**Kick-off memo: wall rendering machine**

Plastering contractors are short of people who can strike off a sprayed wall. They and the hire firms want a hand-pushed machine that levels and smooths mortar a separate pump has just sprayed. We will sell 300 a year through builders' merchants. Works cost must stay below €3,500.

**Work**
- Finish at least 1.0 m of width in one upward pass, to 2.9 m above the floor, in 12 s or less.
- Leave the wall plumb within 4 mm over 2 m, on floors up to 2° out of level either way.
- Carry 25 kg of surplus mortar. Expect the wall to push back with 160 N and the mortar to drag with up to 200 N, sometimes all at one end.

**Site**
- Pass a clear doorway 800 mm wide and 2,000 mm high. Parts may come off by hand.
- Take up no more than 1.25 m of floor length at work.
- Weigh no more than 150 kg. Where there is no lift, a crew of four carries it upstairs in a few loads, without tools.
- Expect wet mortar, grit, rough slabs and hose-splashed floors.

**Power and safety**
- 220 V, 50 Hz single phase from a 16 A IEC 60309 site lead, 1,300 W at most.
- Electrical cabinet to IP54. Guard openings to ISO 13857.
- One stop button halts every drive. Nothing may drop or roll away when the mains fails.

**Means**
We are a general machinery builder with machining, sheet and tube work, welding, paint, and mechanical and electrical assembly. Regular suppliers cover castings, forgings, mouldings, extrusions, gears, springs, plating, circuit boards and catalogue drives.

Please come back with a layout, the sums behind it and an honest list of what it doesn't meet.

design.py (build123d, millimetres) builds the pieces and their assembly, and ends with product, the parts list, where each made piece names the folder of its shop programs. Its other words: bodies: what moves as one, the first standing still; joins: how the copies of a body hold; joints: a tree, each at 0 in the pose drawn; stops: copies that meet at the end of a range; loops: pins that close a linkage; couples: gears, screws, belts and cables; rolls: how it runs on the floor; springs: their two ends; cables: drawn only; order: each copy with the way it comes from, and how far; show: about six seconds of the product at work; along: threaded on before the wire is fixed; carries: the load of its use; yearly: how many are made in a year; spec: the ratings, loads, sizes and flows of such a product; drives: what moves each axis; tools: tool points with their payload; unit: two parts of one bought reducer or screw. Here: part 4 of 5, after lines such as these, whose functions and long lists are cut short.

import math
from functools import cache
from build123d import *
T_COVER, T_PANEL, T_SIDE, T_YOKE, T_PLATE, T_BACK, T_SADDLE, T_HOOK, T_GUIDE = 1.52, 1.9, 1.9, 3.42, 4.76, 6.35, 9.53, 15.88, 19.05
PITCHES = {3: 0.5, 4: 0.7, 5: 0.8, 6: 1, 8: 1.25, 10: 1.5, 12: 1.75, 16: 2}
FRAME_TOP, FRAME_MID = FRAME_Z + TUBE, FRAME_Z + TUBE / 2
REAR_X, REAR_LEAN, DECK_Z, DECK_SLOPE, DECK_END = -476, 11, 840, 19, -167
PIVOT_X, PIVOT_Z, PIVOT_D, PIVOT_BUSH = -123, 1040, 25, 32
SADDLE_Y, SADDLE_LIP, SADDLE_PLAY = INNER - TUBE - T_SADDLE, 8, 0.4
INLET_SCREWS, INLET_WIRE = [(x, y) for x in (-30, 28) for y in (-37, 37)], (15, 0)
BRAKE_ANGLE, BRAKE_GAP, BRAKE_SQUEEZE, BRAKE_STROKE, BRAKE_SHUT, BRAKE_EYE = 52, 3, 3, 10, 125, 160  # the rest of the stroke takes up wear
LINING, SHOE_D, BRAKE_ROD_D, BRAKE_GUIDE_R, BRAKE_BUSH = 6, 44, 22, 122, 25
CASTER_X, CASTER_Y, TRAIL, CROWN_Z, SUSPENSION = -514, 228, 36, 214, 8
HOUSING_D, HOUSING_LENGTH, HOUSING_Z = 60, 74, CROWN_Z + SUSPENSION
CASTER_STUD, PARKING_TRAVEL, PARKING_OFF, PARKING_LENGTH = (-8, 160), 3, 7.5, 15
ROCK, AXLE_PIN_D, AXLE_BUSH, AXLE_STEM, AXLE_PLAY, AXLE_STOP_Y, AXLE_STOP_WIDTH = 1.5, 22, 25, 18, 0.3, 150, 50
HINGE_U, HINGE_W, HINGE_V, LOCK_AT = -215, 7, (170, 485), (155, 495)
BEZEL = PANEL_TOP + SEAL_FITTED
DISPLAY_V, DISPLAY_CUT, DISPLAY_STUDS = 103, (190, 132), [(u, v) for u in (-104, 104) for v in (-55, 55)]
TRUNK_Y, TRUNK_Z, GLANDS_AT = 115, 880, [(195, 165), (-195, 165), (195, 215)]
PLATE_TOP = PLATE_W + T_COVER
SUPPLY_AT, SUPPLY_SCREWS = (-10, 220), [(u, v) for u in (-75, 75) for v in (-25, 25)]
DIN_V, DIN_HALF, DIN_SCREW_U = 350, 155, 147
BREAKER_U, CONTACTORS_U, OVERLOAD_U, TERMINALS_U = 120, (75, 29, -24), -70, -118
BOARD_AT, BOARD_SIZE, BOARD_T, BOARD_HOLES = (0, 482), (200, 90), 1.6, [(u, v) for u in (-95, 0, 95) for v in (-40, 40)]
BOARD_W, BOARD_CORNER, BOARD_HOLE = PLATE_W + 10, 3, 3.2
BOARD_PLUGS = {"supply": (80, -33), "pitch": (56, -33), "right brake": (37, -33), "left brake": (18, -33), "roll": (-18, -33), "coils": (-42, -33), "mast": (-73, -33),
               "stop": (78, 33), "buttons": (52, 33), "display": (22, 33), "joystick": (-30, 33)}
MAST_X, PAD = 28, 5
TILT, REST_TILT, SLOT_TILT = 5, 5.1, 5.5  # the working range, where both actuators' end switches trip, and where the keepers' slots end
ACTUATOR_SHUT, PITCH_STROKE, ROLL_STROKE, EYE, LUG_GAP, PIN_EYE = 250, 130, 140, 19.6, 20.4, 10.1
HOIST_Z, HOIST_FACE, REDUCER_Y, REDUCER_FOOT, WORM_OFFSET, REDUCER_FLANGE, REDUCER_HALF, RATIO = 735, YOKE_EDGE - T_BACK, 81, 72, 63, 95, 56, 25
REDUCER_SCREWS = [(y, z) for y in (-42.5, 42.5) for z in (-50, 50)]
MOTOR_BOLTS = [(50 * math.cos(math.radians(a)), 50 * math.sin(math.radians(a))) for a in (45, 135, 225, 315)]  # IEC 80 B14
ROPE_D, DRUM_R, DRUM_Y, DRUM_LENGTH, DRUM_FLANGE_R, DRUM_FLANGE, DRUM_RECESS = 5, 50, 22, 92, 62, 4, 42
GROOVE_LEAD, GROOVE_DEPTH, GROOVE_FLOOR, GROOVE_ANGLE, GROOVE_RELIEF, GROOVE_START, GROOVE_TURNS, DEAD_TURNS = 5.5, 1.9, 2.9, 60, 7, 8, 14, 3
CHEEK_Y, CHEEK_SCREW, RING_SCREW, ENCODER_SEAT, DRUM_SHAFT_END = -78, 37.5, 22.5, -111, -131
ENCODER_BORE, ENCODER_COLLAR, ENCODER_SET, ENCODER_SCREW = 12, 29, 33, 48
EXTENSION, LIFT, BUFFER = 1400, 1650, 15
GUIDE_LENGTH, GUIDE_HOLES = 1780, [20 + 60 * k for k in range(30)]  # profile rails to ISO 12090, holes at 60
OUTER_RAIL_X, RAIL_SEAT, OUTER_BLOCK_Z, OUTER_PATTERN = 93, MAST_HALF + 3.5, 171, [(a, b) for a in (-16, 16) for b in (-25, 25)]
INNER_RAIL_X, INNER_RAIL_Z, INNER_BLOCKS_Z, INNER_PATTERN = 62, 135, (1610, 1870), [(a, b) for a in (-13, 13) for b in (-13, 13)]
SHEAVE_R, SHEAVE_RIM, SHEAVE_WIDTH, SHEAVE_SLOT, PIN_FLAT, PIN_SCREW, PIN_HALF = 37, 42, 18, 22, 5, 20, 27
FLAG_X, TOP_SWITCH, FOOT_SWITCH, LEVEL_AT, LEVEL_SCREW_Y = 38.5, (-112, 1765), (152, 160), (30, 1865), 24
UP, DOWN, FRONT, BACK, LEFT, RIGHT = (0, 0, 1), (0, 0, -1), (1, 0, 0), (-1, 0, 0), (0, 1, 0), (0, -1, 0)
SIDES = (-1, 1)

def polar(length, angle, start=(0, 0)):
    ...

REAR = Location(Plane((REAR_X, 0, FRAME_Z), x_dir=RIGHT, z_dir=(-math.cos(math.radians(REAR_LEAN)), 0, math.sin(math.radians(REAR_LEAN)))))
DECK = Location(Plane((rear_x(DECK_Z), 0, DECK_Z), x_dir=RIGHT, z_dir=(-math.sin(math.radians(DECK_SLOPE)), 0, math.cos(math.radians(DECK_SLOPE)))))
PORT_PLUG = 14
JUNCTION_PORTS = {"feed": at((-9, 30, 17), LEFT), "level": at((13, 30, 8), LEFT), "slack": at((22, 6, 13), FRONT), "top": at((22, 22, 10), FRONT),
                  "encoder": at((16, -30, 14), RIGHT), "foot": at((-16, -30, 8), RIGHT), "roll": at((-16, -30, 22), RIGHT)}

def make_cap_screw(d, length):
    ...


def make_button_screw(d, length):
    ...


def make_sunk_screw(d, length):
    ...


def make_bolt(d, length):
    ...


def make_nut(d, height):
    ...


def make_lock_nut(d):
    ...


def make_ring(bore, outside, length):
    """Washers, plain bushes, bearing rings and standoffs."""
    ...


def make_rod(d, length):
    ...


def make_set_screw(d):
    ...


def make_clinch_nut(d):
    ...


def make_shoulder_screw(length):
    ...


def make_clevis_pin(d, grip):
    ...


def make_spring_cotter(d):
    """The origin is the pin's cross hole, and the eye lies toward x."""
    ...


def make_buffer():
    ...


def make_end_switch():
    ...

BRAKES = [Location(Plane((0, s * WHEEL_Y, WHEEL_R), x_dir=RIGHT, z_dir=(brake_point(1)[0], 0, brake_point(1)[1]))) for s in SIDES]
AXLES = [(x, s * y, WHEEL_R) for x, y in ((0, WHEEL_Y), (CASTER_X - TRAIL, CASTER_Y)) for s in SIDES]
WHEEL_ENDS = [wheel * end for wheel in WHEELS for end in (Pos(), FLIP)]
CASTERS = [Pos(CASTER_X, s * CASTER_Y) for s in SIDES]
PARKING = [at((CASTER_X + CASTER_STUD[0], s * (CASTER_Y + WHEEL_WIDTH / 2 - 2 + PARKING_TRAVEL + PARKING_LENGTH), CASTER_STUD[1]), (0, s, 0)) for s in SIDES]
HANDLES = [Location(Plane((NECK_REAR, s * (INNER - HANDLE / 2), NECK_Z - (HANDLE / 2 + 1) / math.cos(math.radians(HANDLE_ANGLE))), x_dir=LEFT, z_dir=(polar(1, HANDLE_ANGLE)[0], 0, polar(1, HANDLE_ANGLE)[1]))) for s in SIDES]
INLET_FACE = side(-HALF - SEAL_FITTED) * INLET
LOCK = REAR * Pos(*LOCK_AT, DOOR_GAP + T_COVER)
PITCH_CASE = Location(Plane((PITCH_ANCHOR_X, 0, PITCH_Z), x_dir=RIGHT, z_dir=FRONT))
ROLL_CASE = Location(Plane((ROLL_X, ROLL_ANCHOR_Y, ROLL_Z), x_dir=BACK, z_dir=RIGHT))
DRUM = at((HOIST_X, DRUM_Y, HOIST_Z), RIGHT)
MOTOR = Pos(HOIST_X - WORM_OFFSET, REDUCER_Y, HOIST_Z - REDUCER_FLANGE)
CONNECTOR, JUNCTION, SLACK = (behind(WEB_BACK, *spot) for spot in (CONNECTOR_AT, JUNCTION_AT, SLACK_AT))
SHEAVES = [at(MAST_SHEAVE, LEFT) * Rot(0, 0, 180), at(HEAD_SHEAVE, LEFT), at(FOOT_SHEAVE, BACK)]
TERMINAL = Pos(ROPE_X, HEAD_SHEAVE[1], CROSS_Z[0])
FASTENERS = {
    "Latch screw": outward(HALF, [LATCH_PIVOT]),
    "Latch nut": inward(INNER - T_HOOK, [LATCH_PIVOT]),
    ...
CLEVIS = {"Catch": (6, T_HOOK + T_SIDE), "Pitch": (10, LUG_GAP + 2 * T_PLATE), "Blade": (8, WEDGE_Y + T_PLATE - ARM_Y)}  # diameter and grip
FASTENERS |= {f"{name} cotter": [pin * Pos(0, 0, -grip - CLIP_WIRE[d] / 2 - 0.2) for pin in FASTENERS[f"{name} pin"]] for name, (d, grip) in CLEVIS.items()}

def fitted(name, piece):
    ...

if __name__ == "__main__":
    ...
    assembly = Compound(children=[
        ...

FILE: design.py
        *fitted("Pitch cotter", make_spring_cotter(10)),  # Pitch cotter
        *fitted("Roll eye pin", make_shoulder_screw(20)),  # Roll eye pin
        *fitted("Pad screw", make_sunk_screw(4, 8)),  # Pad screw
        *fitted("Keeper screw", make_sunk_screw(6, 20)),  # Keeper screw
        *fitted("End screw", make_button_screw(8, 20)),  # End screw
        *fitted("Bar screw", make_button_screw(6, 12)),  # Bar screw
        *fitted("Reducer screw", make_cap_screw(8, 20)),  # Reducer screw
        *fitted("Motor bolt", make_bolt(6, 20)),  # Motor bolt
        *fitted("Bearing stud", make_rod(8, 25)),  # Bearing stud
        *fitted("Bearing nut", make_lock_nut(8)),  # Bearing nut
        *fitted("Guard screw", make_button_screw(5, 8)),  # Guard screw
        *fitted("Rope screw", make_bolt(5, 8)),  # Rope screw
        *fitted("Ring screw", make_set_screw(4)),  # Ring screw
        *fitted("Hub screw", make_set_screw(4)),  # Hub screw
        *fitted("Encoder screw", make_button_screw(4, 6)),  # Encoder screw
        *fitted("Connector screw", make_cap_screw(5, 10)),  # Connector screw
        *fitted("Box screw", make_button_screw(4, 8)),  # Box screw
        *fitted("Inclinometer screw", make_button_screw(4, 10)),  # Inclinometer screw
        *fitted("Inclinometer nut", make_clinch_nut(4)),  # Inclinometer nut

        *fitted("End switch", make_end_switch()),  # End switch
        *fitted("Switch nut", make_nut(12, 6)),  # Switch nut
        *fitted("Mast bolt", make_cap_screw(6, 12)),  # Mast bolt
        *fitted("Mast nut", make_clinch_nut(6)),  # Mast nut
        *fitted("Inner block screw", make_cap_screw(4, 6)),  # Inner block screw
        *fitted("Mast buffer", make_buffer()),  # Mast buffer
        *fitted("Head buffer", make_buffer()),  # Head buffer
        *fitted("Foot buffer", make_buffer()),  # Foot buffer
        *fitted("Roll housing screw", make_sunk_screw(6, 16)),  # Roll housing screw
        *fitted("Stud screw", make_sunk_screw(5, 12)),  # Stud screw
        *fitted("Mast sheave screw", make_button_screw(6, 16)),  # Mast sheave screw
        *fitted("Head sheave screw", make_button_screw(6, 16)),  # Head sheave screw
        *fitted("Foot sheave washer", make_ring(6.4, 18, 1.6)),  # Foot sheave washer
        *fitted("Foot sheave screw", make_button_screw(6, 12)),  # Foot sheave screw
        *fitted("Inner rail screw", make_button_screw(5, 14)),  # Inner rail screw
        *fitted("Outer rail screw", make_cap_screw(5, 18)),  # Outer rail screw
        *fitted("Head screw", make_button_screw(5, 12)),  # Head screw
        *fitted("Foot screw", make_button_screw(5, 10)),  # Foot screw
        *fitted("Striker screw", make_button_screw(5, 10)),  # Striker screw
        *fitted("Arm screw", make_sunk_screw(5, 10)),  # Arm screw
        *fitted("Carriage nut", make_clinch_nut(6)),  # Carriage nut
        *fitted("Carriage screw", make_button_screw(6, 14)),  # Carriage screw
        *fitted("Terminal nut", make_nut(8, 6.8)),  # Terminal nut
        *fitted("Terminal lock nut", make_lock_nut(8)),  # Terminal lock nut
        *fitted("Blade pin", make_clevis_pin(*CLEVIS["Blade"])),  # Blade pin
        *fitted("Blade cotter", make_spring_cotter(8)),  # Blade cotter
    ])


# ================================================================ product
WHITE, BLUE, BLACK, GREY, ZINC, BLACKENED, STEEL = "#e6ebf0 paint", "#1272c4 paint", "#161a22 paint", "#b9bcc4 paint", "zinc steel", "blackened steel", "stainless steel"
S235, S355, DC01, C45, CUTTING, STAINLESS = "mild steel S235", "structural steel S355", "steel DC01", "steel C45", "free-cutting steel 11SMnPb30", "stainless steel 304"
MADE = {
    (S235, WHITE): ["Rear tube", "Front tube", "Side rail", "Post", "Post cap", "Right side plate", "Left side plate", "Saddle", "Ear web", "Handle", "Anchor lug", "Mast rest", "Fork cheek", "Fork web", "Brake guide"],
    (S355, WHITE): ["Axle pin"],
    (DC01, WHITE): ["Shell", "Bulkhead"],
    (DC01, BLUE): ["Deck cheek", "Door", "Control panel", "Right skirt skin", "Left skirt skin", "Right skirt top", "Left skirt top"],
    (S235, BLUE): ["Skirt flange", "Rear beam", "Axle stop", "Spring housing", "Caster crown", "Caster cheek", "Grip", "Door stile", "Door rail"],
    (S355, BLUE): ["Kingpin", "Carrying bar"],
    (S235, BLACK): ["Yoke", "Pitch lug", "Roll arm", "Roll boss", "Hoist plate", "Hoist cheek", "Right mast tube", "Left mast tube", "Tube cap", "Head plate", "Head lug", "Foot plate", "Foot cheek", "Foot web", "Anchor gusset"],
    (DC01, BLACK): ["Drum guard"],
    (S355, BLACK): ["Roll pin", "Foot stub", "Stop lug", "Carriage beam"],
    (S235, ZINC): ["Latch hook", "Brake spacer", "End washer", "Drum spacer", "Striker"],
    (S355, GREY): ["Right arm", "Left arm"],
    (CUTTING, ZINC): ["Brake rod", "Axle bush", "Keeper", "Roll housing", "Roll stud", "Sheave spacer", "Guide cone"],
    (C45, ZINC): ["Drum", "Drum shaft", "Sheave", "Sheave pin"],
    ("galvanised steel DX51D", ZINC): ["Electrical plate"],
    ("aluminium 6061-T6", BLACK): ["Back plate"],
    ("aluminium 6063-T6", BLACK): ["Stage"],
    (STAINLESS, STEEL): ["Cross shaft", "Blade pan", "Blade nose", "Blade wedge", "Blade rib", "Blade end", "Block shim", "Arm shim", "Head shim", "Foot shim"],
    ("acetal (POM)", "black plastic"): ["Wear pad", "Keeper washer"],
    ("foam", "black rubber"): ["Door gasket", "Panel gasket"],
    ("rubber NR", "black rubber"): ["Brake lining"],
    ("spring steel", BLACKENED): ["Caster spring"],
    ("FR4", "green"): ["Controller board"],
}


def folder(name):
    return name.lower().replace(" ", "_")


def thread(male, d, start, end, pitch=None):
    return {"male": male, "d": d, "pitch": pitch or PITCHES[d], "from": list(start), "to": list(end)}


def unit(name, material, finish, grams, *threads):
    return {"bought": name, "material": material, "finish": finish, "grams": grams, **({"threads": list(threads)} if threads else {})}


def plated(size):
    return {"bought": size, "finish": ZINC}


def copies(name, *numbers):
    """The copies of a fastener, or those of any piece by their numbers."""
    return [f"{name}-{k}" for k in numbers or range(1, len(FASTENERS[name]) + 1)]


def both(*names):
    return [copy for name in names for copy in copies(name, 1, 2)]


def one(*names):
    return [f"{name}-1" for name in names]


def spot(place, x=0, y=0, z=0):
    return [round(v, 3) for v in (place * Pos(x, y, z)).position]


def way(place, x=0, y=0, z=1):
    return [round(v, 6) for v in (place * Pos(x, y, z)).position - place.position]


def put(names, towards=None, travel=None, **more):
    return {"put": [names] if isinstance(names, str) else list(names), **({"from": list(towards), "travel": travel} if towards else {}), **more}


def fit(name, travel, *numbers, axis=UP, then=()):
    """Steps that bring fasteners in along their own axes, one step for each direction; then is the rest of the way out."""
    steps = {}
    for k in numbers or range(1, len(FASTENERS[name]) + 1):
        steps.setdefault(tuple(math.copysign(1, travel) * v + 0 for v in way(FASTENERS[name][k - 1], *axis)), []).append(f"{name}-{k}")
    return [put(names, path=[[abs(travel) * v for v in towards], *then]) if then else put(names, towards, abs(travel)) for towards, names in steps.items()]


def each(name, travel, outer=1):
    """The right and the left copy, each from its own side, or from the middle."""
    return [put(f"{name}-{k}", (0, s * outer, 0), travel) for k, s in zip((1, 2), SIDES)]


def group(name, *steps):
    return {"group": name, "steps": list(steps)}


def joined(how, *pairs):
    return [[a, b, how] for a, b in pairs]


def onto(how, name, other, *numbers):
    return [[copy, other, how] for copy in copies(name, *numbers)]


MOTOR_NAME = "reversible single-phase capacitor brake motor 230 V 750 W 1400 rpm, IEC 80 B14, brake 10 N m with fast cut-off on its DC side"
REDUCER_NAME = "worm gear reducer size 63, 25:1, hollow shaft 25, with slip clutch set to 82 N m"
FOOT_ACTUATOR, ROLL_ACTUATOR = (f"self-locking linear actuator 24 V 60 W, 1500 N, {stroke} stroke, with end switches" for stroke in (PITCH_STROKE, ROLL_STROKE))
ENCODER_NAME = "absolute multi-turn encoder 58, hollow shaft 12, 24 V, RS-485"
BRAKE_ACTUATOR = "self-locking linear actuator 24 V 30 W, 750 N, 10 stroke, with end switches"
CONNECTOR_NAME = "heavy-duty connector 16 B, 16 poles and earth, 16 A"
INNER_GUIDE, OUTER_GUIDE = "linear ball guide HG15, rail 1780", "linear ball guide HG20 with long block, rail 1780"
BUFFER_UNIT = unit("rubber buffer 20 x 15 with stud M6", "rubber NR", "black rubber", 12, thread(True, 6, (0, 0, 0), (0, 0, -6)))
OPERATOR_THREAD = thread(True, 22, (0, 0, 0), (0, 0, -18), 1)
ALUMINIUM, BRONZE, POLYAMIDE = "aluminium A380", "phosphor bronze", "PA6"
BOUGHT = {
    "Handle plug": unit("ribbed tube plug 25 x 25", "LDPE", "white plastic", 4),
    "Grip plug": {**unit("ribbed tube plug 22", "LDPE", "#1272c4 plastic", 1.3), "flexible": True},
    # Bronze bushes are sold 0.03 to 0.07 over their nominal size, which makes the press fit; they are drawn at that nominal size
    "Pivot bush": unit("plain bronze bush 25 x 32 x 20", BRONZE, "bronze", 55),
    "Shaft clip": {**unit("circlip DIN 471 25 x 1.2", "stainless spring steel 301", STEEL, 2), "flexible": True},
    "Beam bush": unit("plain bronze bush 22 x 25 x 19", BRONZE, "bronze", 18),
    "Pivot shim": unit("shim washers DIN 988 25 x 35", "spring steel", "steel", 4),
    "Keeper shim": unit("shim washers DIN 988 6 x 12", "spring steel", "steel", 0.7),
    "Roll bush": unit("flanged bronze bush 25 x 32 x 20", BRONZE, "bronze", 90),
    "Brake bush": unit("plain bronze bush 22 x 25 x 19", BRONZE, "bronze", 18),
    "Neck bush": unit("plain bronze bush 40 x 44 x 16", BRONZE, "bronze", 36),
    "Stem bush": unit("flanged bronze bush 20 x 26 x 11.5", BRONZE, "bronze", 32),
    "Thrust bearing": unit("needle thrust bearing AXK 2035 with two washers", "bearing steel 100Cr6", "steel", 18),
    "Grommet": unit("rubber grommet 6 x 12, groove 2", "rubber EPDM", "black rubber", 1),
    "Yoke grommet": unit("rubber grommet 6 x 12, groove 3.5", "rubber EPDM", "black rubber", 1),
    "Hinge pin half": unit("weld-on lift-off hinge 60 x 12", S235, WHITE, 35),
    "Hinge door half": unit("weld-on lift-off hinge 60 x 12", S235, BLUE, 28),
    "Lock housing": unit("quarter-turn cam lock 19 mm", "zinc", "black paint", 35, thread(True, 19, (0, 0, 0), (0, 0, -16), 1)),
    "Lock core": unit("quarter-turn cam lock 19 mm", "zinc", "chrome", 15, thread(False, 4, (0, 0, -18.9), (0, 0, -9.9))),
    "Lock cam": unit("cranked lock cam 35", S235, ZINC, 18),
    "Display": unit("7 inch display 24 V 5 W, RS-485", "ABS V0", "#c8ccd0 plastic", 520, *[thread(True, 4, (u, v, 0), (u, v, -10)) for u, v in DISPLAY_STUDS]),
    "Display glass": unit("7 inch display 24 V 5 W, RS-485", "glass", "#28323c plastic", 60),
    "Stop button": unit("emergency stop button 22 mm, latching, two break contacts 24 V 10 A", POLYAMIDE, "#d01820 plastic", 45, OPERATOR_THREAD),
    "Joystick": unit("joystick switch 22 mm, up and down, spring return, 24 V 2 A", POLYAMIDE, "black plastic", 50, OPERATOR_THREAD),
    "Push button": unit("push button 22 mm, 24 V", POLYAMIDE, "#30343a plastic", 25, OPERATOR_THREAD),
    "Power supply": unit("enclosed power supply 230 V to 24 V 10 A, 240 W", "aluminium 5052-H32", "aluminium", 760,
                         *[thread(False, 4, (u, v, 0), (u, v, 6)) for u, v in SUPPLY_SCREWS]),
    "DIN rail": unit("mounting rail EN 60715 35 x 7.5", "galvanised steel DX51D", ZINC, 100),
    "Breaker": unit("residual-current circuit breaker with overcurrent trip and isolator, 230 V 16 A 30 mA, rail clip", "PA6 V0", "#dcdcd8 plastic", 210),
    "Contactor": unit("four-pole contactor 230 V 12 A with a break contact, coil 24 V, rail clip", "PA6 V0", "#50545a plastic", 380),
    "Interlock": unit("mechanical interlock for two reversing contactors, rail clip", "PA6 V0", "#50545a plastic", 30),
    "Overload relay": unit("thermal overload relay 4 to 6 A, rail clip", "PA6 V0", "#3a3d42 plastic", 180),
    "Terminal block": unit("terminal block 8 ways with earth, 230 V 24 A, rail clip", "PA6 V0", "#9a9ea4 plastic", 90),
    "Inlet": unit("angled appliance inlet IEC 60309 230 V 16 A", "PA6 V0", "#dfe4ea plastic", 130),
    "Inlet seal": unit("flange seal for the inlet, 1 thick", "rubber NBR", "black rubber", 7),
    "Coupler": unit("mains lead with coupler IEC 60309 230 V 16 A", "PA6 V0", "#1c8fe0 plastic", 150),
    "Coupler nut": unit("mains lead with coupler IEC 60309 230 V 16 A", "PA6 V0", "#aab4c0 plastic", 12),
    "Brake actuator": unit(BRAKE_ACTUATOR, ALUMINIUM, "aluminium", 720),
    "Brake ram": unit(BRAKE_ACTUATOR, STAINLESS, STEEL, 70),
    "Foot actuator": unit(FOOT_ACTUATOR, ALUMINIUM, "aluminium", 1150),
    "Roll actuator": unit(ROLL_ACTUATOR, ALUMINIUM, "aluminium", 1150),
    "Foot ram": unit(FOOT_ACTUATOR, STAINLESS, STEEL, 250),
    "Roll ram": unit(ROLL_ACTUATOR, STAINLESS, STEEL, 250),
    "Wheel centre": unit("wheel 200 x 50, aluminium centre, solid rubber tread", ALUMINIUM, "#a9b0ba paint", 750),
    "Tyre": unit("wheel 200 x 50, aluminium centre, solid rubber tread", "rubber NR", "#5c636b rubber", 950),
    "Wheel bearing outer": {"bought": "BEARING 6204"},
    "Wheel bearing inner": {"bought": "BEARING 6204"},
    "Sheave bearing outer": {"bought": "BEARING 6202"},
    "Sheave bearing inner": {"bought": "BEARING 6202"},
    "Circlip": {**unit("circlip DIN 472 35 x 1.5", "spring steel", BLACKENED, 3), "flexible": True},
    "Reducer housing": unit(REDUCER_NAME, ALUMINIUM, BLUE, 3400, *[thread(False, 8, (REDUCER_FOOT, y, z), (REDUCER_FOOT - 16, y, z)) for y, z in REDUCER_SCREWS]),
    "Reducer wheel": unit(REDUCER_NAME, BRONZE, "bronze", 2200),
    "Reducer worm": unit(REDUCER_NAME, "case-hardening steel 16MnCr5", "steel", 800),
    "Motor housing": unit(MOTOR_NAME, ALUMINIUM, BLUE, 2900, *[thread(False, 6, (x, y, 0), (x, y, -13)) for x, y in MOTOR_BOLTS]),
    "Motor stator": unit(MOTOR_NAME, "electrical steel M400-50A", "copper", 5000),
    "Motor rotor": unit(MOTOR_NAME, C45, "steel", 2900),
    "Motor brake": unit(MOTOR_NAME, S235, BLACKENED, 1300),
    "Drum key": unit("parallel key DIN 6885 A 8 x 7 x 40", C45, "steel", 17),
    "Reducer key": unit("parallel key DIN 6885 A 8 x 7 x 70", C45, "steel", 30),
    "Flange bearing": unit("two-bolt flange ball bearing unit, bore 25, with set screws", "zinc", ZINC, 150),
    "Flange bearing ring": unit("two-bolt flange ball bearing unit, bore 25, with set screws", "bearing steel 100Cr6", "steel", 70, thread(False, 4, (-16.5, 0, RING_SCREW), (-12.5, 0, RING_SCREW))),
    "Encoder housing": unit(ENCODER_NAME, ALUMINIUM, "black paint", 170),
    "Encoder hub": unit(ENCODER_NAME, STAINLESS, STEEL, 60, thread(False, 4, (0, 10, ENCODER_SET), (0, ENCODER_BORE / 2, ENCODER_SET))),
    "Connector base": unit(CONNECTOR_NAME, ALUMINIUM, "#aab4bf paint", 380),
    "Connector hood": unit(CONNECTOR_NAME, ALUMINIUM, "#aab4bf paint", 300),
    "Connector lever": unit(CONNECTOR_NAME, STAINLESS, "#e2e6ec paint", 25),
    "Distribution box": unit("sensor and actuator distribution box, 6 ports, 24 V 4 A", "PBT-GF30", "black plastic", 110),
    "Slack-rope switch": unit("roller-lever limit switch 24 V", "zinc", "black paint", 160),
    "Inclinometer": unit("two-axis inclinometer 24 V, 0.02 degrees, RS-485", ALUMINIUM, "black paint", 120),
    "Inner rail": unit(INNER_GUIDE, "bearing steel 100Cr6", STEEL, 2580, *[thread(False, 5, (0, 0, z), (0, 8, z)) for z in GUIDE_HOLES]),
    "Inner block": unit(INNER_GUIDE, "bearing steel 100Cr6", "steel", 180, *[thread(False, 4, (a, 28, b), (a, 23, b)) for a, b in INNER_PATTERN]),
    "Outer rail": unit(OUTER_GUIDE, "bearing steel 100Cr6", STEEL, 3930),
    "Outer block": unit(OUTER_GUIDE, "bearing steel 100Cr6", "steel", 390, *[thread(False, 5, (a, 30, b), (a, 24, b)) for a, b in OUTER_PATTERN]),
    "Rope terminal": unit("swaged stud terminal M8 for 5 mm wire rope", STAINLESS, STEEL, 24, thread(True, 8, (0, 0, 18), (0, 0, -15))),
    "Latch screw": {"bought": "ISO7380 M6x30"},
    "Latch nut": {"bought": "ISO7040 M6"},
    "Catch pin": unit("clevis pin ISO 2341 B 6 x 22", CUTTING, BLACKENED, 6),
    "Catch cotter": {**unit("spring cotter clip for 6 mm pin", "spring steel", ZINC, 0.6), "flexible": True},
    "Skirt screw": plated("ISO7380 M6x10"),
    "Brake anchor screw": plated("ISO4762 M6x80"),
    "Brake anchor nut": {"bought": "ISO7040 M6"},
    "Brake pin": unit("spring pin ISO 8752 6 x 20", "spring steel", BLACKENED, 3),
    "Axle bolt": plated("ISO4762 M12x90"),
    "Axle nut": {"bought": "ISO7040 M12"},
    "Parking screw": unit("knurled thumb screw M10 x 15 with dog point", STAINLESS, STEEL, 44, thread(True, 10, (0, 0, 0), (0, 0, 3 - PARKING_LENGTH))),
    "Kingpin washer": {"bought": "ISO7089 M16"},
    "Kingpin nut": {"bought": "ISO7040 M16"},
    "Inlet nut": {"bought": "CLINCH M4"},
    "Inlet screw": plated("ISO7380 M4x10"),
    "Panel nut": {"bought": "CLINCH M4"},
    "Panel spacer": unit("round spacer 4.3 x 8 x 3.2", "brass C360", "brass", 1),
    "Panel washer": {"bought": "NYLON M4"},
    "Panel screw": plated("ISO7380 M4x12"),
    "Display nut": {"bought": "ISO10511 M4"},
    "Operator nut": unit("panel nut M22 x 1", "PA6", "black plastic", 2, thread(False, 22, (0, 0, 0), (0, 0, 5), 1)),
    "Operator seal": unit("flat seal 22 x 28 x 1", "rubber NBR", "black rubber", 0.3),
    "Display seal": unit("bezel seal for 7 inch display, 1 thick", "rubber NBR", "black rubber", 7),
    "Plate standoff": {"bought": "STANDOFF M5x10"},
    "Plate screw": plated("ISO7380 M5x10"),
    "Board standoff": {"bought": "STANDOFF M3x10"},
    "Board screw": plated("ISO4762 M3x8"),
    "Supply screw": plated("ISO7380 M4x6"),
    "DIN rail nut": {"bought": "CLINCH M4"},
    "DIN rail screw": plated("ISO7380 M4x8"),
    "Gland": {"bought": "GLAND M16"},
    "Gland nut": unit("gland lock nut M16 x 1.5", "PA6", "black plastic", 2, thread(False, 16, (0, 0, 0), (0, 0, 5), 1.5)),
    "Trunk gland": unit("cable gland M20 x 1.5, 7 to 13 mm", "PA6", "black plastic", 12, thread(True, 20, (0, 0, 0), (0, 0, -10), 1.5)),
    "Trunk gland nut": unit("gland lock nut M20 x 1.5", "PA6", "black plastic", 3, thread(False, 20, (0, 0, 0), (0, 0, 6), 1.5)),
    "Earth stud": {"bought": "STUD M6x12"},
    "Earth lug": unit("ring terminal M6, 2.5 mm2", "copper", "zinc steel", 2),
    "Earth nut": {"bought": "ISO7040 M6"},
    "Lock nut": unit("cam lock nut M19 x 1", "mild steel S235", ZINC, 6, thread(False, 19, (0, 0, 0), (0, 0, 4), 1)),
    "Lock screw": plated("ISO7380 M4x8"),
    "Pitch pin": unit("clevis pin 10 x 36 with pull ring", CUTTING, ZINC, 34),
    "Pitch cotter": {**unit("spring cotter clip for 10 mm pin", "spring steel", ZINC, 2.7), "flexible": True},
    "Roll eye pin": unit("shoulder screw ISO 7379 10 x 20, M8", "alloy steel 42CrMo4", BLACKENED, 27, thread(True, 8, (0, 0, -20), (0, 0, -33))),
    "Pad screw": plated("ISO10642 M4x8"),
    "Keeper screw": plated("ISO10642 M6x20"),
    "End screw": plated("ISO7380 M8x20"),
    "Bar screw": plated("ISO7380 M6x12"),
    "Reducer screw": plated("ISO4762 M8x20"),
    "Motor bolt": {"bought": "ISO4017 M6x20"},
    "Bearing stud": {"bought": "STUD M8x25"},
    "Bearing nut": {"bought": "ISO7040 M8"},
    "Guard screw": plated("ISO7380 M5x8"),
    "Rope screw": {"bought": "ISO4017 M5x8"},
    "Ring screw": {"bought": "ISO4026 M4x4"},
    "Hub screw": {"bought": "ISO4026 M4x4"},
    "Encoder screw": plated("ISO7380 M4x6"),
    "Connector screw": plated("ISO4762 M5x10"),
    "Box screw": plated("ISO7380 M4x8"),
    "Inclinometer screw": plated("ISO7380 M4x10"),
    "Inclinometer nut": {"bought": "CLINCH M4"},
    "End switch": unit("inductive proximity switch M12, 24 V 200 mA, 4 mm, break output", "brass C360", "chrome", 30, thread(True, 12, (0, 0, 24), (0, 0, MAST_X + 2 - FLAG_X), 1)),
    "Switch nut": {"bought": "ISO4035 M12x1"},
    "Mast bolt": plated("ISO4762 M6x12"),
    "Mast nut": {"bought": "CLINCH M6"},
    "Inner block screw": plated("ISO4762 M4x6"),
    "Mast buffer": BUFFER_UNIT,
    "Head buffer": BUFFER_UNIT,
    "Foot buffer": BUFFER_UNIT,
    "Roll housing screw": plated("ISO10642 M6x16"),
    "Stud screw": plated("ISO10642 M5x12"),
    "Mast sheave screw": plated("ISO7380 M6x16"),
    "Head sheave screw": plated("ISO7380 M6x16"),
    "Foot sheave washer": unit("large washer ISO 7093 M6", "mild steel S235", ZINC, 3),
    "Foot sheave screw": plated("ISO7380 M6x12"),
    "Inner rail screw": plated("ISO7380 M5x14"),
    "Outer rail screw": plated("ISO4762 M5x18"),
    "Head screw": plated("ISO7380 M5x12"),
    "Foot screw": plated("ISO7380 M5x10"),
    "Striker screw": plated("ISO7380 M5x10"),
    "Arm screw": plated("ISO10642 M5x10"),
    "Carriage nut": {"bought": "CLINCH M6"},
    "Carriage screw": plated("ISO7380 M6x14"),
    "Terminal nut": {"bought": "ISO4032 M8"},
    "Terminal lock nut": {"bought": "ISO7040 M8"},
    "Blade pin": unit("clevis pin ISO 2341 B 8 x 16", STAINLESS, STEEL, 9),
    "Blade cotter": {**unit("spring cotter clip for 8 mm pin", "stainless spring steel 301", STEEL, 1.4), "flexible": True},
}


PIECES = {name: {"folder": folder(name), "material": material, "finish": finish} for (material, finish), names in MADE.items() for name in names}
PIECES["Back plate"]["threads"] = [thread(False, 12, (*switch, 0), (*switch, T_BACK), 1) for switch in (TOP_SWITCH, FOOT_SWITCH)]


def wheel_parts(k):
    return copies("Wheel centre", k) + copies("Tyre", k) + copies("Wheel bearing outer", 2 * k - 1, 2 * k)


def axle_parts(k):
    return copies("Wheel bearing inner", 2 * k - 1, 2 * k) + copies("Axle bush", 2 * k - 1, 2 * k) + copies("Axle bolt", k) + copies("Axle nut", k)


HANDS = {"right": 1, "left": 2}
SHEAVE_NAMES = {"mast sheave": "mast", "head sheave": "stage", "foot sheave": "stage"}
# Latch hooks, catch pins, the front pitch pin and the blade pins are opened by hand to split the machine in three; they stand here as fixed
BODIES = {
    "cart": one("Rear tube"),
    "yoke": one("Yoke", "Cross shaft", "Roll pin", "End washer", "End screw", "Roll arm", "Roll boss", "Roll eye pin", "Carrying bar", "Hoist plate", "Hoist cheek", "Reducer housing", "Motor housing", "Motor stator", "Motor brake",
                "Flange bearing", "Drum guard", "Connector base", "Connector hood", "Distribution box", "Slack-rope switch", "Yoke grommet", "Pitch pin", "Pitch cotter", "Encoder housing", "Encoder screw")
            + both("Pivot shim", "Guide cone", "Shaft clip", "Pitch lug", "Wear pad", "Grip", "Connector lever") + copies("Grip plug", 1, 2, 3, 4) + ["Earth stud-3", "Earth lug-3", "Earth nut-3"]
            + [copy for name in ("Pad screw", "Bar screw", "Reducer screw", "Motor bolt", "Bearing stud", "Bearing nut", "Guard screw", "Connector screw", "Box screw") for copy in copies(name)],
    "mast": one("Back plate", "Right mast tube", "Left mast tube", "Roll housing", "Roll bush", "Roll stud", "Inclinometer", "Sheave pin", "Sheave bearing inner") + both("Tube cap", "Stop lug", "Keeper", "Keeper shim", "Keeper washer", "Sheave spacer")
            + copies("Inner block", 1, 2, 3, 4) + copies("Block shim", 1, 2, 3, 4) + copies("Roll eye pin", 2) + both("Inclinometer screw")
            + [copy for name in ("Keeper screw", "End switch", "Switch nut", "Mast bolt", "Mast nut", "Inner block screw", "Mast buffer", "Roll housing screw", "Stud screw", "Mast sheave screw") for copy in copies(name)],
    "stage": one("Stage", "Head plate", "Foot plate", "Foot web", "Foot stub", "Striker") + both("Inner rail", "Outer rail", "Head lug", "Head shim", "Foot cheek", "Foot shim") + copies("Sheave pin", 2) + copies("Sheave spacer", 3, 4) + copies("Sheave bearing inner", 2, 3)
             + [copy for name in ("Head buffer", "Foot buffer", "Head sheave screw", "Foot sheave washer", "Foot sheave screw", "Inner rail screw", "Outer rail screw", "Head screw", "Foot screw", "Striker screw") for copy in copies(name)],
    "carriage": one("Right arm", "Left arm", "Carriage beam", "Rope terminal", "Blade pan", "Blade nose") + both("Outer block", "Arm shim", "Anchor gusset", "Blade wedge", "Blade rib", "Blade end")
                + [copy for name in ("Arm screw", "Carriage nut", "Carriage screw", "Terminal nut", "Terminal lock nut", "Blade pin", "Blade cotter") for copy in copies(name)],
    "drum": one("Drum", "Drum shaft", "Drum key", "Reducer key", "Drum spacer", "Reducer wheel", "Flange bearing ring", "Rope screw", "Ring screw", "Encoder hub", "Hub screw") + copies("End washer", 2) + copies("End screw", 2),
    "rotor": one("Motor rotor", "Reducer worm"),
    **{name: copies("Sheave", k) + copies("Sheave bearing outer", k) + copies("Circlip", k) for k, name in enumerate(SHEAVE_NAMES, 1)},
    "pitch actuator": one("Foot actuator"), "pitch ram": one("Foot ram"), "roll actuator": one("Roll actuator"), "roll ram": one("Roll ram"),
    "rear axle": one("Rear beam") + both("Beam bush", "Axle stop", "Spring housing", "Neck bush", "Stem bush", "Caster spring"),
    **{f"{hand} parking screw": copies("Parking screw", k) for hand, k in HANDS.items()},
    **{f"{hand} brake rod": [f"{name}-{k}" for name in ("Brake rod", "Brake lining", "Brake ram", "Brake pin")] for hand, k in HANDS.items()},
    **{f"{hand} front wheel": wheel_parts(k) for hand, k in HANDS.items()},
    **{f"{hand} rear wheel": wheel_parts(k + 2) for hand, k in HANDS.items()},
    **{f"{hand} caster": [f"{name}-{k}" for name in ("Kingpin", "Caster crown", "Thrust bearing", "Kingpin washer", "Kingpin nut")] + axle_parts(k + 2) + copies("Caster cheek", 2 * k - 1, 2 * k) for hand, k in HANDS.items()},
    "door": one("Door", "Door gasket", "Lock housing", "Lock nut") + both("Hinge door half", "Door stile", "Door rail") + ["Earth stud-2", "Earth lug-2", "Earth nut-2"],
    "lock": one("Lock core", "Lock cam", "Lock screw"),
}

JOINS = joined("weld", ("Shell-1", "Bulkhead-1"), ("Axle pin-1", "Rear tube-1"), ("Cross shaft-1", "Yoke-1"), ("Roll pin-1", "Yoke-1"), ("Roll arm-1", "Yoke-1"), ("Roll boss-1", "Roll arm-1"), ("Hoist plate-1", "Yoke-1"), ("Hoist cheek-1", "Hoist plate-1"),
               ("Foot web-1", "Foot plate-1"), ("Foot stub-1", "Foot web-1"), ("Blade nose-1", "Blade pan-1"))  # MIG; TIG on the blade, and with 309L wire at the cross shaft
# Screws that have no lock nut are set with threadlocker, which has no join here
for k, hand in ((1, "Right"), (2, "Left")):
    plate, top, tube = f"{hand} side plate-1", f"{hand} skirt top-1", f"{hand} mast tube-1"
    JOINS += joined("weld", (f"Side rail-{k}", "Rear tube-1"), (f"Side rail-{k}", "Front tube-1"), (f"Post-{k}", "Front tube-1"), (f"Post cap-{k}", f"Post-{k}"), (f"Saddle-{k}", f"Post-{k}"), (plate, f"Post-{k}"),
                    (plate, f"Side rail-{k}"), (f"Ear web-{k}", plate), (f"Ear web-{k}", f"Saddle-{k}"), (f"Handle-{k}", plate), ("Shell-1", plate), ("Bulkhead-1", plate), (f"Anchor lug-{k}", "Rear tube-1"),
                    (f"Hinge pin half-{k}", "Shell-1"), (f"Hinge door half-{k}", "Door-1"), (f"Door stile-{k}", "Door-1"), *[(f"Door rail-{k}", stile) for stile in both("Door stile")],
                    (f"Fork cheek-{k}", "Front tube-1"), (f"Mast rest-{k}", "Front tube-1"),
                    *[(f"{name}-{k}", cheek) for name in ("Fork web", "Brake guide") for cheek in copies("Fork cheek", k, k + 2)],
                    (f"{hand} skirt skin-1", top), (f"Skirt flange-{k}", top), (f"Spring housing-{k}", "Rear beam-1"), (f"Axle stop-{k}", "Rear beam-1"), (f"Kingpin-{k}", f"Caster crown-{k}"),
                    *[(cheek, f"Caster crown-{k}") for cheek in copies("Caster cheek", 2 * k - 1, 2 * k)],
                    (f"Pitch lug-{k}", "Yoke-1"), (f"Grip-{k}", "Carrying bar-1"), (f"Tube cap-{k}", tube), (f"Stop lug-{k}", tube), (f"Head lug-{k}", "Head plate-1"),
                    (f"Foot cheek-{k}", "Foot plate-1"), (f"Foot cheek-{k}", "Foot web-1"), (f"Anchor gusset-{k}", "Carriage beam-1"), (f"Blade wedge-{k}", "Blade pan-1"), (f"Blade rib-{k}", "Blade pan-1"), (f"Blade rib-{k}", "Blade nose-1"), (f"Blade end-{k}", "Blade pan-1"))
    JOINS += joined("press", (f"Handle plug-{k}", f"Handle-{k}"), (f"Grip plug-{k}", f"Grip-{k}"), (f"Brake bush-{k}", f"Brake guide-{k}"), (f"Neck bush-{k}", f"Spring housing-{k}"), (f"Stem bush-{k}", f"Spring housing-{k}"), (f"Brake pin-{k}", f"Brake rod-{k}"),
                    (f"Sheave pin-{k}", f"Sheave bearing inner-{k}"), (f"Grip plug-{k + 2}", f"Grip-{k}"), (f"Beam bush-{k}", "Rear beam-1"), (f"Inclinometer nut-{k}", "Electrical plate-1"))
    JOINS += joined("glue", (f"Brake lining-{k}", f"Brake rod-{k}"), (f"Deck cheek-{k}", plate)) + joined("snap", (f"Grommet-{k}", plate), (f"Shaft clip-{k}", "Cross shaft-1"))
    JOINS += joined("glue", (f"Head shim-{k}", f"Head lug-{k}"), (f"Foot shim-{k}", f"Foot cheek-{k}"))  # a film of acrylic adhesive on the masked face carries them in; the screws then clamp them
for k in range(1, 9):
    JOINS += joined("press", (f"Wheel bearing outer-{k}", f"Wheel centre-{(k + 1) // 2}"), (f"Axle bush-{k}", f"Wheel bearing inner-{k}"))
for k in (1, 2, 3):
    JOINS += joined("press", (f"Sheave bearing outer-{k}", f"Sheave-{k}")) + joined("snap", (f"Circlip-{k}", f"Sheave-{k}"))
JOINS += onto("press", "Inlet nut", "Right side plate-1") + onto("press", "Panel nut", "Shell-1") + onto("press", "Plate standoff", "Bulkhead-1") + onto("press", "Board standoff", "Electrical plate-1")
JOINS += onto("press", "DIN rail nut", "Electrical plate-1") + onto("press", "Carriage nut", "Carriage beam-1") + onto("press", "Mast nut", "Back plate-1") + onto("press", "Bearing stud", "Hoist cheek-1")
JOINS += joined("snap", ("Yoke grommet-1", "Yoke-1"))
JOINS += joined("press", ("Coupler-1", "Inlet-1"))  # plugged in, and held by the catch of its lid
JOINS += joined("press", ("Earth stud-1", "Bulkhead-1"), ("Earth stud-2", "Door-1"), ("Earth stud-3", "Yoke-1"), ("Roll bush-1", "Roll housing-1"), ("Sheave bearing inner-3", "Foot stub-1"))
JOINS += joined("glue", ("Door gasket-1", "Door-1"), ("Panel gasket-1", "Control panel-1"))
JOINS += joined("snap", *[pair for name in CLEVIS for pair in zip(copies(f"{name} cotter"), copies(f"{name} pin"))])
SWITCHGEAR = one("Breaker") + copies("Contactor", 1, 2, 3) + one("Interlock", "Overload relay", "Terminal block")
JOINS += joined("snap", *[(gear, "DIN rail-1") for gear in SWITCHGEAR])


def joint(name, kind, on, moves, point, axis, **more):
    return {"name": name, "type": kind, "on": on, "moves": moves, "at": list(point), "axis": list(axis), **more}


JOINTS = [
    joint("pitch", "hinge", "cart", "yoke", (PIVOT_X, 0, PIVOT_Z), LEFT, range=[-TILT, TILT]),
    joint("side tilt", "hinge", "yoke", "mast", (MAST_X, 0, PIVOT_Z), FRONT, range=[-TILT, TILT]),
    joint("extension", "slide", "mast", "stage", (INNER_RAIL_X, 0, sum(INNER_BLOCKS_Z) / 2), UP, range=[0, EXTENSION], after={"lift": LIFT}, holds_by=["Motor brake-1", "Motor rotor-1"]),
    joint("lift", "slide", "stage", "carriage", (OUTER_RAIL_X, 0, OUTER_BLOCK_Z), UP, range=[0, LIFT]),
    joint("drum", "hinge", "yoke", "drum", spot(DRUM), LEFT),
    joint("rotor", "hinge", "yoke", "rotor", spot(MOTOR), UP),
    *[joint(name, "hinge", on, name, spot(place), way(place)) for (name, on), place in zip(SHEAVE_NAMES.items(), SHEAVES)],
    joint("pitch anchor", "hinge", "cart", "pitch actuator", spot(PITCH_CASE), LEFT),
    joint("pitch stroke", "slide", "pitch actuator", "pitch ram", spot(PITCH_CASE, z=ACTUATOR_SHUT - 20), FRONT, range=[-PITCH_STROKE / 2, PITCH_STROKE / 2]),
    joint("roll anchor", "hinge", "yoke", "roll actuator", spot(ROLL_CASE), FRONT),
    joint("roll stroke", "slide", "roll actuator", "roll ram", spot(ROLL_CASE, z=ACTUATOR_SHUT - 20), RIGHT, range=[-ROLL_STROKE / 2, ROLL_STROKE / 2]),
    *[joint(f"{hand} brake", "slide", "cart", f"{hand} brake rod", spot(BRAKES[k - 1], z=BRAKE_GUIDE_R), way(BRAKES[k - 1], z=-1), range=[0, BRAKE_STROKE]) for hand, k in HANDS.items()],
    *[joint(f"{hand} front wheel", "hinge", "cart", f"{hand} front wheel", AXLES[k - 1], LEFT) for hand, k in HANDS.items()],
    joint("rear axle", "hinge", "cart", "rear axle", (CASTER_X, 0, FRAME_MID), FRONT, range=[-ROCK, ROCK], holds_by="load"),
    *[joint(f"{hand} caster", "turn-slide", "rear axle", f"{hand} caster", spot(CASTERS[k - 1], z=HOUSING_Z), UP, range={"slide": [0, SUSPENSION], "turn": [-180, 180]}) for hand, k in HANDS.items()],
    *[joint(f"{hand} rear wheel", "hinge", f"{hand} caster", f"{hand} rear wheel", AXLES[k + 1], LEFT) for hand, k in HANDS.items()],
    *[joint(f"{hand} parking screw", "screw", f"{hand} caster", f"{hand} parking screw", spot(PARKING[k - 1]), way(PARKING[k - 1], z=-1), pitch=PITCHES[10],
            range=[360 * travel / PITCHES[10] for travel in (-PARKING_OFF, PARKING_TRAVEL)], comes_out=True)
      for hand, k in HANDS.items()],
    joint("door", "hinge", "cart", "door", spot(REAR, HINGE_U, HINGE_V[0], HINGE_W), way(REAR, 0, -1, 0), range=[0, 120], after={"lock": 90}, holds_by="hand", lifts_off=True),
    joint("lock", "hinge", "door", "lock", spot(LOCK), way(LOCK), range=[0, 90]),
]

OUT, IN, OFF_DECK = way(REAR), way(REAR, z=-1), way(DECK)


def wheel_group(k):
    axis = [way(end) for end in WHEEL_ENDS[2 * k - 2:2 * k]]
    return group(f"wheel {k}", put([f"Wheel centre-{k}", f"Tyre-{k}"]),
                 *[put([f"Wheel bearing outer-{n}", f"Wheel bearing inner-{n}"], towards, 20) for n, towards in zip((2 * k - 1, 2 * k), axis)],
                 *[put(f"Axle bush-{n}", towards, 35) for n, towards in zip((2 * k - 1, 2 * k), axis)])


def sheave_group(k):
    axis, back = way(SHEAVES[k - 1]), way(SHEAVES[k - 1], z=-1)
    pin = [put(f"Sheave pin-{k}", axis, 45), put(f"Sheave spacer-{2 * k - 1}", axis, 30), put(f"Sheave spacer-{2 * k}", back, 30)] if k < 3 else []
    return group(f"sheave {k}", put(f"Sheave-{k}"), put([f"Sheave bearing outer-{k}", f"Sheave bearing inner-{k}"], axis, 20), put(f"Circlip-{k}", axis, 10), *pin)


def side_steps(k, s, hand):
    """Fork, brake, front wheel and skirt of one side: what is welded, and what is fitted after the coat."""
    out, rod, wheel = (0, s, 0), way(BRAKES[k - 1]), way(BRAKES[k - 1], z=-1)
    welded = [group(f"fork {k}", put(f"Fork cheek-{k}"), put(f"Brake guide-{k}", out, 70), put(f"Fork web-{k}", out, 70), put(f"Fork cheek-{k + 2}", out, 20)), put(f"@fork {k}", out, 80)]
    mounted = [put(f"Brake bush-{k}", wheel, 160), group(f"brake rod {k}", put(f"Brake rod-{k}"), put(f"Brake lining-{k}", wheel, 10)), put(f"@brake rod {k}", wheel, 200),
               put([f"Brake actuator-{k}", f"Brake ram-{k}"], rod, 170), *fit("Brake pin", 80, k), put(copies("Brake spacer", 2 * k - 1, 2 * k), rod, 40), *fit("Brake anchor screw", 90, k),
               put(f"Brake anchor nut-{k}", path=[[0, -10 * s, 0], [0, 0, 60]]), put(f"Grommet-{k}", out, 10),
               wheel_group(k), put(f"@wheel {k}", wheel, 160), *fit("Axle bolt", 100, k), *fit("Axle nut", 25, k),
               group(f"skirt {k}", put(f"{hand} skirt top-1"), put(f"Skirt flange-{k}", DOWN, 40), put(f"{hand} skirt skin-1", out, 40)), put(f"@skirt {k}", UP, 200), *fit("Skirt screw", 70, 3 * k - 2, 3 * k - 1, then=[[400, 0, 0]]), *fit("Skirt screw", 70, 3 * k, then=[[0, 0, -200]])]
    return welded, mounted


def caster_group(k):
    return group(f"caster {k}", put(f"Caster crown-{k}"), put(f"Kingpin-{k}", UP, 15), put(f"Caster cheek-{2 * k - 1}", RIGHT, 20), put(f"Caster cheek-{2 * k}", LEFT, 20),
                 wheel_group(k + 2), put(f"@wheel {k + 2}", DOWN, 170), *fit("Axle bolt", 100, k + 2), *fit("Axle nut", 25, k + 2), *fit("Parking screw", 20, k),
                 put(f"Thrust bearing-{k}", UP, 100), put(f"Caster spring-{k}", UP, 100))


def tube_group(k, s, hand):
    return group(f"mast tube {k}", put(f"{hand} mast tube-1"), put(f"Tube cap-{k}", UP, 10), put(f"Stop lug-{k}", (0, s, 0), 10), *fit("Mast buffer", 10, k, k + 2),
                 put(copies("Block shim", k, k + 2), (0, s, 0), 10), put(copies("Inner block", k, k + 2), (0, s, 0), 10), *fit("Inner block screw", 40, *range(8 * k - 7, 8 * k + 1)))


(RIGHT_WELDED, RIGHT_MOUNTED), (LEFT_WELDED, LEFT_MOUNTED) = side_steps(1, -1, "Right"), side_steps(2, 1, "Left")
CART_STEPS = [
    put("Rear tube-1"), put("Axle pin-1", BACK, 50), put(both("Anchor lug"), FRONT, 40), put(both("Side rail"), FRONT, 20), put("Front tube-1", FRONT, 20), put(both("Mast rest"), UP, 10),
    put(both("Post"), UP, 20), put(both("Post cap"), UP, 10), *each("Saddle", 20, -1),
    put("Left side plate-1", LEFT, 40), group("bulkhead", put("Bulkhead-1"), *fit("Plate standoff", -15), *fit("Earth stud", -15, 1)), put("@bulkhead", BACK, 320),
    group("shell", put("Shell-1"), *fit("Panel nut", 10), put(both("Hinge pin half"), OUT, 10)), put("@shell", RIGHT, 480),
    group("right side", put("Right side plate-1"), *fit("Inlet nut", 10)), put("@right side", RIGHT, 40), put(both("Ear web"), UP, 120),
    *[put(f"Handle-{k}", path=[way(HANDLES[0], z=-20), [0, -60 * s, 0], [0, 0, 250]]) for k, s in zip((1, 2), SIDES)],
    *RIGHT_WELDED, *LEFT_WELDED, put(both("Handle plug"), way(HANDLES[0], z=-1), 20), *RIGHT_MOUNTED, *LEFT_MOUNTED,
    group("rear axle", put("Rear beam-1"), *each("Spring housing", 30), put(both("Axle stop"), FRONT, 10), put("Beam bush-1", FRONT, 25), put("Beam bush-2", BACK, 25), put(both("Neck bush"), DOWN, 25), put(both("Stem bush"), UP, 20),
          caster_group(1), put("@caster 1", DOWN, 115), caster_group(2), put("@caster 2", DOWN, 115), *fit("Kingpin washer", 30), *fit("Kingpin nut", 30)),
    put("@rear axle", BACK, 80), put("End washer-3", BACK, 10), *fit("End screw", 25, 3),
    put(["Foot actuator-1", "Foot ram-1"], path=[[40, 0, 0], [0, 0, 45], [400, 0, 0]]), *fit("Pitch pin", 40, 2, then=[[0, 0, -200]]), *fit("Pitch cotter", 25, 2, axis=FRONT, then=[[0, 0, -200]]),
    *[put(f"Deck cheek-{k}", path=[way(DECK, 0, -24, -8), [0, -150 * s, 0], way(DECK, z=200)]) for k, s in zip((1, 2), SIDES)],
    *[step for k, (u, v) in enumerate(GLANDS_AT, 1) for name, out in (("Gland", [400, 0, 0]), ("Gland nut", way(REAR, z=200))) for step in fit(name, 15, k, then=[[0, u / 2, 0], out])],
    *fit("Trunk gland", 20), *fit("Trunk gland nut", 15), *[step for name in ("Earth lug", "Earth nut") for step in fit(name, 15, 1, then=[[0, -80, 0], way(REAR, z=200)])],
    put("Inlet seal-1", RIGHT, 10), put("Inlet-1", RIGHT, 20), *fit("Inlet screw", 15),
    group("electrical plate", put("Electrical plate-1"), *fit("Board standoff", -15), *fit("DIN rail nut", 10), *fit("Inclinometer nut", 10), put("Power supply-1", OUT, 10), *fit("Supply screw", 10), put("DIN rail-1", OUT, 10), *fit("DIN rail screw", 15),
          *[put(gear, OUT, 20) for gear in SWITCHGEAR], put("Controller board-1", OUT, 10), *fit("Board screw", 15), put("Inclinometer-2", OUT, 10), *fit("Inclinometer screw", 30, 3, 4)),
    put("@electrical plate", OUT, 160), *fit("Plate screw", 140),
    group("panel", put("Control panel-1"), put("Panel gasket-1", way(DECK, z=-1), 10), *fit("Panel spacer", -10), put("Display seal-1", OFF_DECK, 10), *fit("Operator seal", 10), put(one("Display", "Display glass"), OFF_DECK, 35), *fit("Display nut", 35),
          put(one("Stop button", "Joystick") + both("Push button"), OFF_DECK, 45), *fit("Operator nut", 40)),
    put("@panel", OFF_DECK, 90), *fit("Panel washer", 10), *fit("Panel screw", 20),
    group("door", put("Door-1"), *fit("Earth stud", -15, 2), put(both("Hinge door half"), OUT, 10), put(both("Door rail"), IN, 10), put(both("Door stile"), IN, 30), put("Door gasket-1", IN, 10), *fit("Earth lug", 15, 2), *fit("Earth nut", 15, 2),
          put(one("Lock housing", "Lock core"), OUT, 25), *fit("Lock nut", 25), put("Lock cam-1", IN, 15), *fit("Lock screw", 15)),
    put("@door", path=[way(REAR, 0, 24, 0), way(REAR, -10.5, 0, 0), way(REAR, 0, 0, 60)]),
]
YOKE_STEPS = [
    put("Yoke-1"), *fit("Earth stud", -15, 3), put("Cross shaft-1", LEFT, 330), put("Roll pin-1", path=[[-35, 0, 0], [0, 0, 200], [-120, 0, 0]]), put(both("Pitch lug"), BACK, 50), put("Roll arm-1", LEFT, 20), put("Roll boss-1", BACK, 20),
    put("Hoist plate-1", BACK, 20), group("cheek", put("Hoist cheek-1"), *fit("Bearing stud", -30)), put("@cheek", BACK, 20), put("Yoke grommet-1", RIGHT, 10), put(both("Wear pad"), FRONT, 10), *fit("Pad screw", 15),
    group("carrying bar", put("Carrying bar-1"), put(both("Grip"), FRONT, 10), put(both("Grip plug"), DOWN, 20), put(copies("Grip plug", 3, 4), UP, 20)), put("@carrying bar", BACK, 260), *fit("Bar screw", 20),
    group("hoist", put(one("Reducer housing", "Reducer wheel", "Reducer worm")), put(one("Motor housing", "Motor stator", "Motor rotor", "Motor brake"), DOWN, 50),
          *[put(bolt, path=[[0, 0, 21], [0, math.copysign(60, y), 0]]) for bolt, (x, y) in zip(copies("Motor bolt"), MOTOR_BOLTS)],
          group("drum shaft", put("Drum shaft-1"), put(one("Drum key", "Reducer key"), FRONT, 15)), put("@drum shaft", RIGHT, 125), put("End washer-2", LEFT, 10), *fit("End screw", 25, 2),
          group("drum", put("Drum-1"), *fit("Rope screw", 10)), put("@drum", RIGHT, 160), put("Drum spacer-1", RIGHT, 65)),
    put("@hoist", LEFT, 300), *fit("Reducer screw", 60), put(one("Flange bearing", "Flange bearing ring"), RIGHT, 55), *fit("Bearing nut", 25), *fit("Ring screw", 10),
    put(one("Encoder housing", "Encoder hub"), RIGHT, 35), *fit("Hub screw", 10), *fit("Encoder screw", 15),
    put("Drum guard-1", path=[[-20, 0, 0], [0, -180, 0], [-180, 0, 0]]), *fit("Guard screw", 15, then=[[0, -120, 0]]),
    *fit("Earth lug", 50, 3), *fit("Earth nut", 50, 3), put("Connector base-1", BACK, 50), *fit("Connector screw", 130), put(one("Distribution box", "Slack-rope switch"), BACK, 130), *fit("Box screw", 130),
]

MAST_STEPS = [
    put("Back plate-1"), *fit("Mast nut", 10), group("roll bearing", put("Roll housing-1"), put("Roll bush-1", BACK, 30)), put("@roll bearing", FRONT, 20), *fit("Roll housing screw", 20), put("Roll stud-1", BACK, 10), *fit("Stud screw", 20),
    sheave_group(1), put("@sheave 1", FRONT, 60), *fit("Mast sheave screw", 60), tube_group(1, -1, "Right"), put("@mast tube 1", FRONT, 60), tube_group(2, 1, "Left"), put("@mast tube 2", FRONT, 60),
    *fit("Mast bolt", 70), *fit("End switch", 20), *fit("Switch nut", 35), put("Inclinometer-1", BACK, 10), *fit("Inclinometer screw", 30, 1, 2),
    group("yoke", *YOKE_STEPS), put("@yoke", BACK, 60), put("End washer-1", FRONT, 50), *fit("End screw", 60, 1), put(both("Keeper shim", "Keeper washer"), BACK, 40), put(both("Keeper"), BACK, 50), *fit("Keeper screw", 70),
    put(one("Roll actuator", "Roll ram"), BACK, 40), *fit("Roll eye pin", 40),
    group("stage", put("Stage-1"), put(both("Inner rail"), BACK, 40), *fit("Inner rail screw", 20), *each("Outer rail", 10), *fit("Outer rail screw", 35), put("Striker-1", BACK, 30), *fit("Striker screw", 15)),
    put("@stage", UP, 1820),
    group("foot", put("Foot web-1"), put("Foot stub-1", BACK, 10), put("Foot plate-1", DOWN, 10), *each("Foot cheek", 10), *each("Foot shim", 10), *fit("Foot buffer", 10),
          sheave_group(3), put("@sheave 3", BACK, 25), *fit("Foot sheave washer", 15), *fit("Foot sheave screw", 20)),
    put("@foot", DOWN, 260), *fit("Foot screw", 15),
    group("carriage", put("Carriage beam-1"), put(both("Anchor gusset"), BACK, 50), *fit("Carriage nut", 10), *each("Arm shim", 10), put("Right arm-1", RIGHT, 10), put("Left arm-1", LEFT, 10), *fit("Carriage screw", 20), *each("Outer block", 10, -1), *fit("Arm screw", 15)),
    put("@carriage", UP, 1820), group("rope end", put("Rope terminal-1"), *fit("Terminal nut", -30)), put("@rope end", path=[[0, 0, 140], [100, 0, 0]]), *fit("Terminal lock nut", 20),
    sheave_group(2), put("@sheave 2", UP, 100), *fit("Head sheave screw", 40),
    group("head", put("Head plate-1"), put(both("Head lug"), DOWN, 10), *each("Head shim", 10), *fit("Head buffer", 10)), put("@head", UP, 100), *fit("Head screw", 15),
    *each("Pivot shim", 60), *each("Guide cone", 60), *each("Pivot bush", 50), *each("Shaft clip", 25),
]
ORDER = [
    *CART_STEPS, group("mast", *MAST_STEPS), put("@mast", path=[[0, 0, PIVOT_BUSH / 2 + SADDLE_LIP + 1], [400, 0, 0]]),
    put(both("Latch hook"), FRONT, 80), *fit("Latch screw", 20), *fit("Latch nut", 13, then=[[80, 0, 0]]), *fit("Catch pin", 14), *fit("Catch cotter", 30, axis=FRONT), *fit("Pitch pin", 40, 1, then=[[-40, 0, 0], [0, 0, -200]]), *fit("Pitch cotter", 25, 1, axis=FRONT, then=[[0, 0, -200]]),
    put(one("Connector hood") + both("Connector lever"), BACK, 50),
    group("blade", put("Blade pan-1"), put(both("Blade rib"), DOWN, 40), put(both("Blade wedge"), DOWN, 90), put("Blade nose-1", FRONT, 50), put(both("Blade end"), UP, 100)), put("@blade", UP, 100), *fit("Blade pin", 25), *fit("Blade cotter", 20, axis=FRONT, then=[[0, 0, -100]]),
    put(one("Coupler", "Coupler nut"), way(INLET_FACE, 1, 0, 0), 70),
]


def route(d, finish, body, *corners):
    """A cable along straight runs with rounded corners; a body's name among the corners holds those that follow."""
    points = []
    for corner in corners:
        if isinstance(corner, str):
            body = corner
        else:
            points.append((body, Vector(*corner)))
    runs = [b - a for (_, a), (_, b) in zip(points, points[1:])]
    cuts = [0, *[math.tan(math.radians(a.get_angle(b) / 2)) for a, b in zip(runs, runs[1:])], 0]
    through = [(*points[0], runs[0])]
    for k, (body, point) in enumerate(points[1:-1], 1):
        radius = min(BEND_RADIUS * d, 0.98 * runs[k - 1].length / (cuts[k - 1] + cuts[k]), 0.98 * runs[k].length / (cuts[k] + cuts[k + 1]))
        through += [(body, point + run.normalized() * (s * radius * cuts[k]), run) for s, run in zip(SIDES, runs[k - 1:k + 1])]
    return {"d": d, "finish": finish, "through": [[body, [round(v, 2) for v in point], [round(v, 4) for v in run.normalized()]] for body, point, run in (*through, (*points[-1], runs[-1]))]}


def inside(u, v, height):
    """A point in the cabinet, so high over the electrical plate."""
    return spot(REAR, u, v, PLATE_TOP + height)


def link(u0, u1, edge, reach, halves=(38, 38), heights=(24, 30)):
    """Live and neutral between two units on the rail, over their top (edge 1) or bottom (-1) terminals."""
    return [route(3, finish, "cart", *[inside(u, DIN_V + edge * v, height) for u, v in ((u0, halves[0]), (u0, reach), (u1, reach), (u1, halves[1]))]) for finish, height in zip((LIVE, NEUTRAL), heights)]


def crossed_link(u0, u1, heights):
    """The same under two contactors, with live and neutral changing places."""
    return [route(3, finish, "cart", inside(u0, DIN_V - 38, a), inside(u0, DIN_V - reach, a), inside(u1, DIN_V - reach, b), inside(u1, DIN_V - 38, b))
            for finish, (a, b), reach in ((LIVE, heights, 52), (NEUTRAL, heights[::-1], 58))]


def plug(name, height, du=0):
    """Out of a socket of the board, to so high over the electrical plate."""
    u, v = (a + b for a, b in zip(BOARD_AT, BOARD_PLUGS[name]))
    return inside(u + du, v, BOARD_W + BOARD_T + 9 - PLATE_TOP), inside(u + du, v, height)


def under_deck(spot_uv, depth):
    return spot(DECK, *spot_uv, BEZEL - depth - 32), spot(DECK, *spot_uv, BEZEL - depth)


def port(name, beyond=0):
    return spot(JUNCTION * JUNCTION_PORTS[name], z=PORT_PLUG + beyond)


def through_gland(k, height):
    return inside(*GLANDS_AT[k], height), inside(*GLANDS_AT[k], -68)


def wrap(body, place, start, turn, radius=SHEAVE_R, z=0, lead=0):
    """The rope round a sheave or the drum, at every eighth of a turn."""
    angles = [start + math.copysign(a, turn) for a in range(0, abs(turn) + 1, 45)]
    return [[body, spot(place, *polar(radius, a), z + lead * a / 360), way(place, *polar(1, a + math.copysign(90, turn)), lead / (2 * math.pi * radius))] for a in angles]


# Long runs are tied to adhesive mounts every 200, which are left out
BEND_RADIUS = 5  # diameters
JACKET, LIVE, NEUTRAL, EARTH, SIGNAL = "black rubber", "#6a3d1e plastic", "#2050c0 plastic", "#8fb820 plastic", "#70747a plastic"
MAIN_U, UP_U, DOWN_U = CONTACTORS_U
SUPPLY_U, TRUNK_END = SUPPLY_AT[0] + 100, (DECK_END - 16, TRUNK_Y, TRUNK_Z)
INLET_CORES = [(spot(INLET_FACE, INLET_WIRE[0] + a, b, 0), spot(INLET_FACE, INLET_WIRE[0] + a, b, -reach)) for a, b, reach in ((0, 5, 110), (0, -5, 120), (-6, 0, 50))]
TAKE_OFF = wrap("yoke", DRUM, 360 * DEAD_TURNS, 0, DRUM_R, GROOVE_START, GROOVE_LEAD)[0]
RISE = [round(v, 4) for v in (Vector(*spot(SHEAVES[0], SHEAVE_R)) - Vector(*TAKE_OFF[1])).normalized()]
# The rope starts under the drum's screw and gains 9.7 turns in a full stroke; only its dead turns are drawn
ROPE = {"d": ROPE_D, "finish": ZINC, "through": [
    *wrap("drum", DRUM, 0, 360 * DEAD_TURNS - 45, DRUM_R, GROOVE_START, GROOVE_LEAD), [*TAKE_OFF[:2], RISE],
    ["mast", spot(SHEAVES[0], SHEAVE_R), RISE], *wrap("mast", SHEAVES[0], 45, 135), *wrap("stage", SHEAVES[2], 180, -180), *wrap("stage", SHEAVES[1], 180, 180), ["carriage", spot(TERMINAL, z=48), list(DOWN)]]}
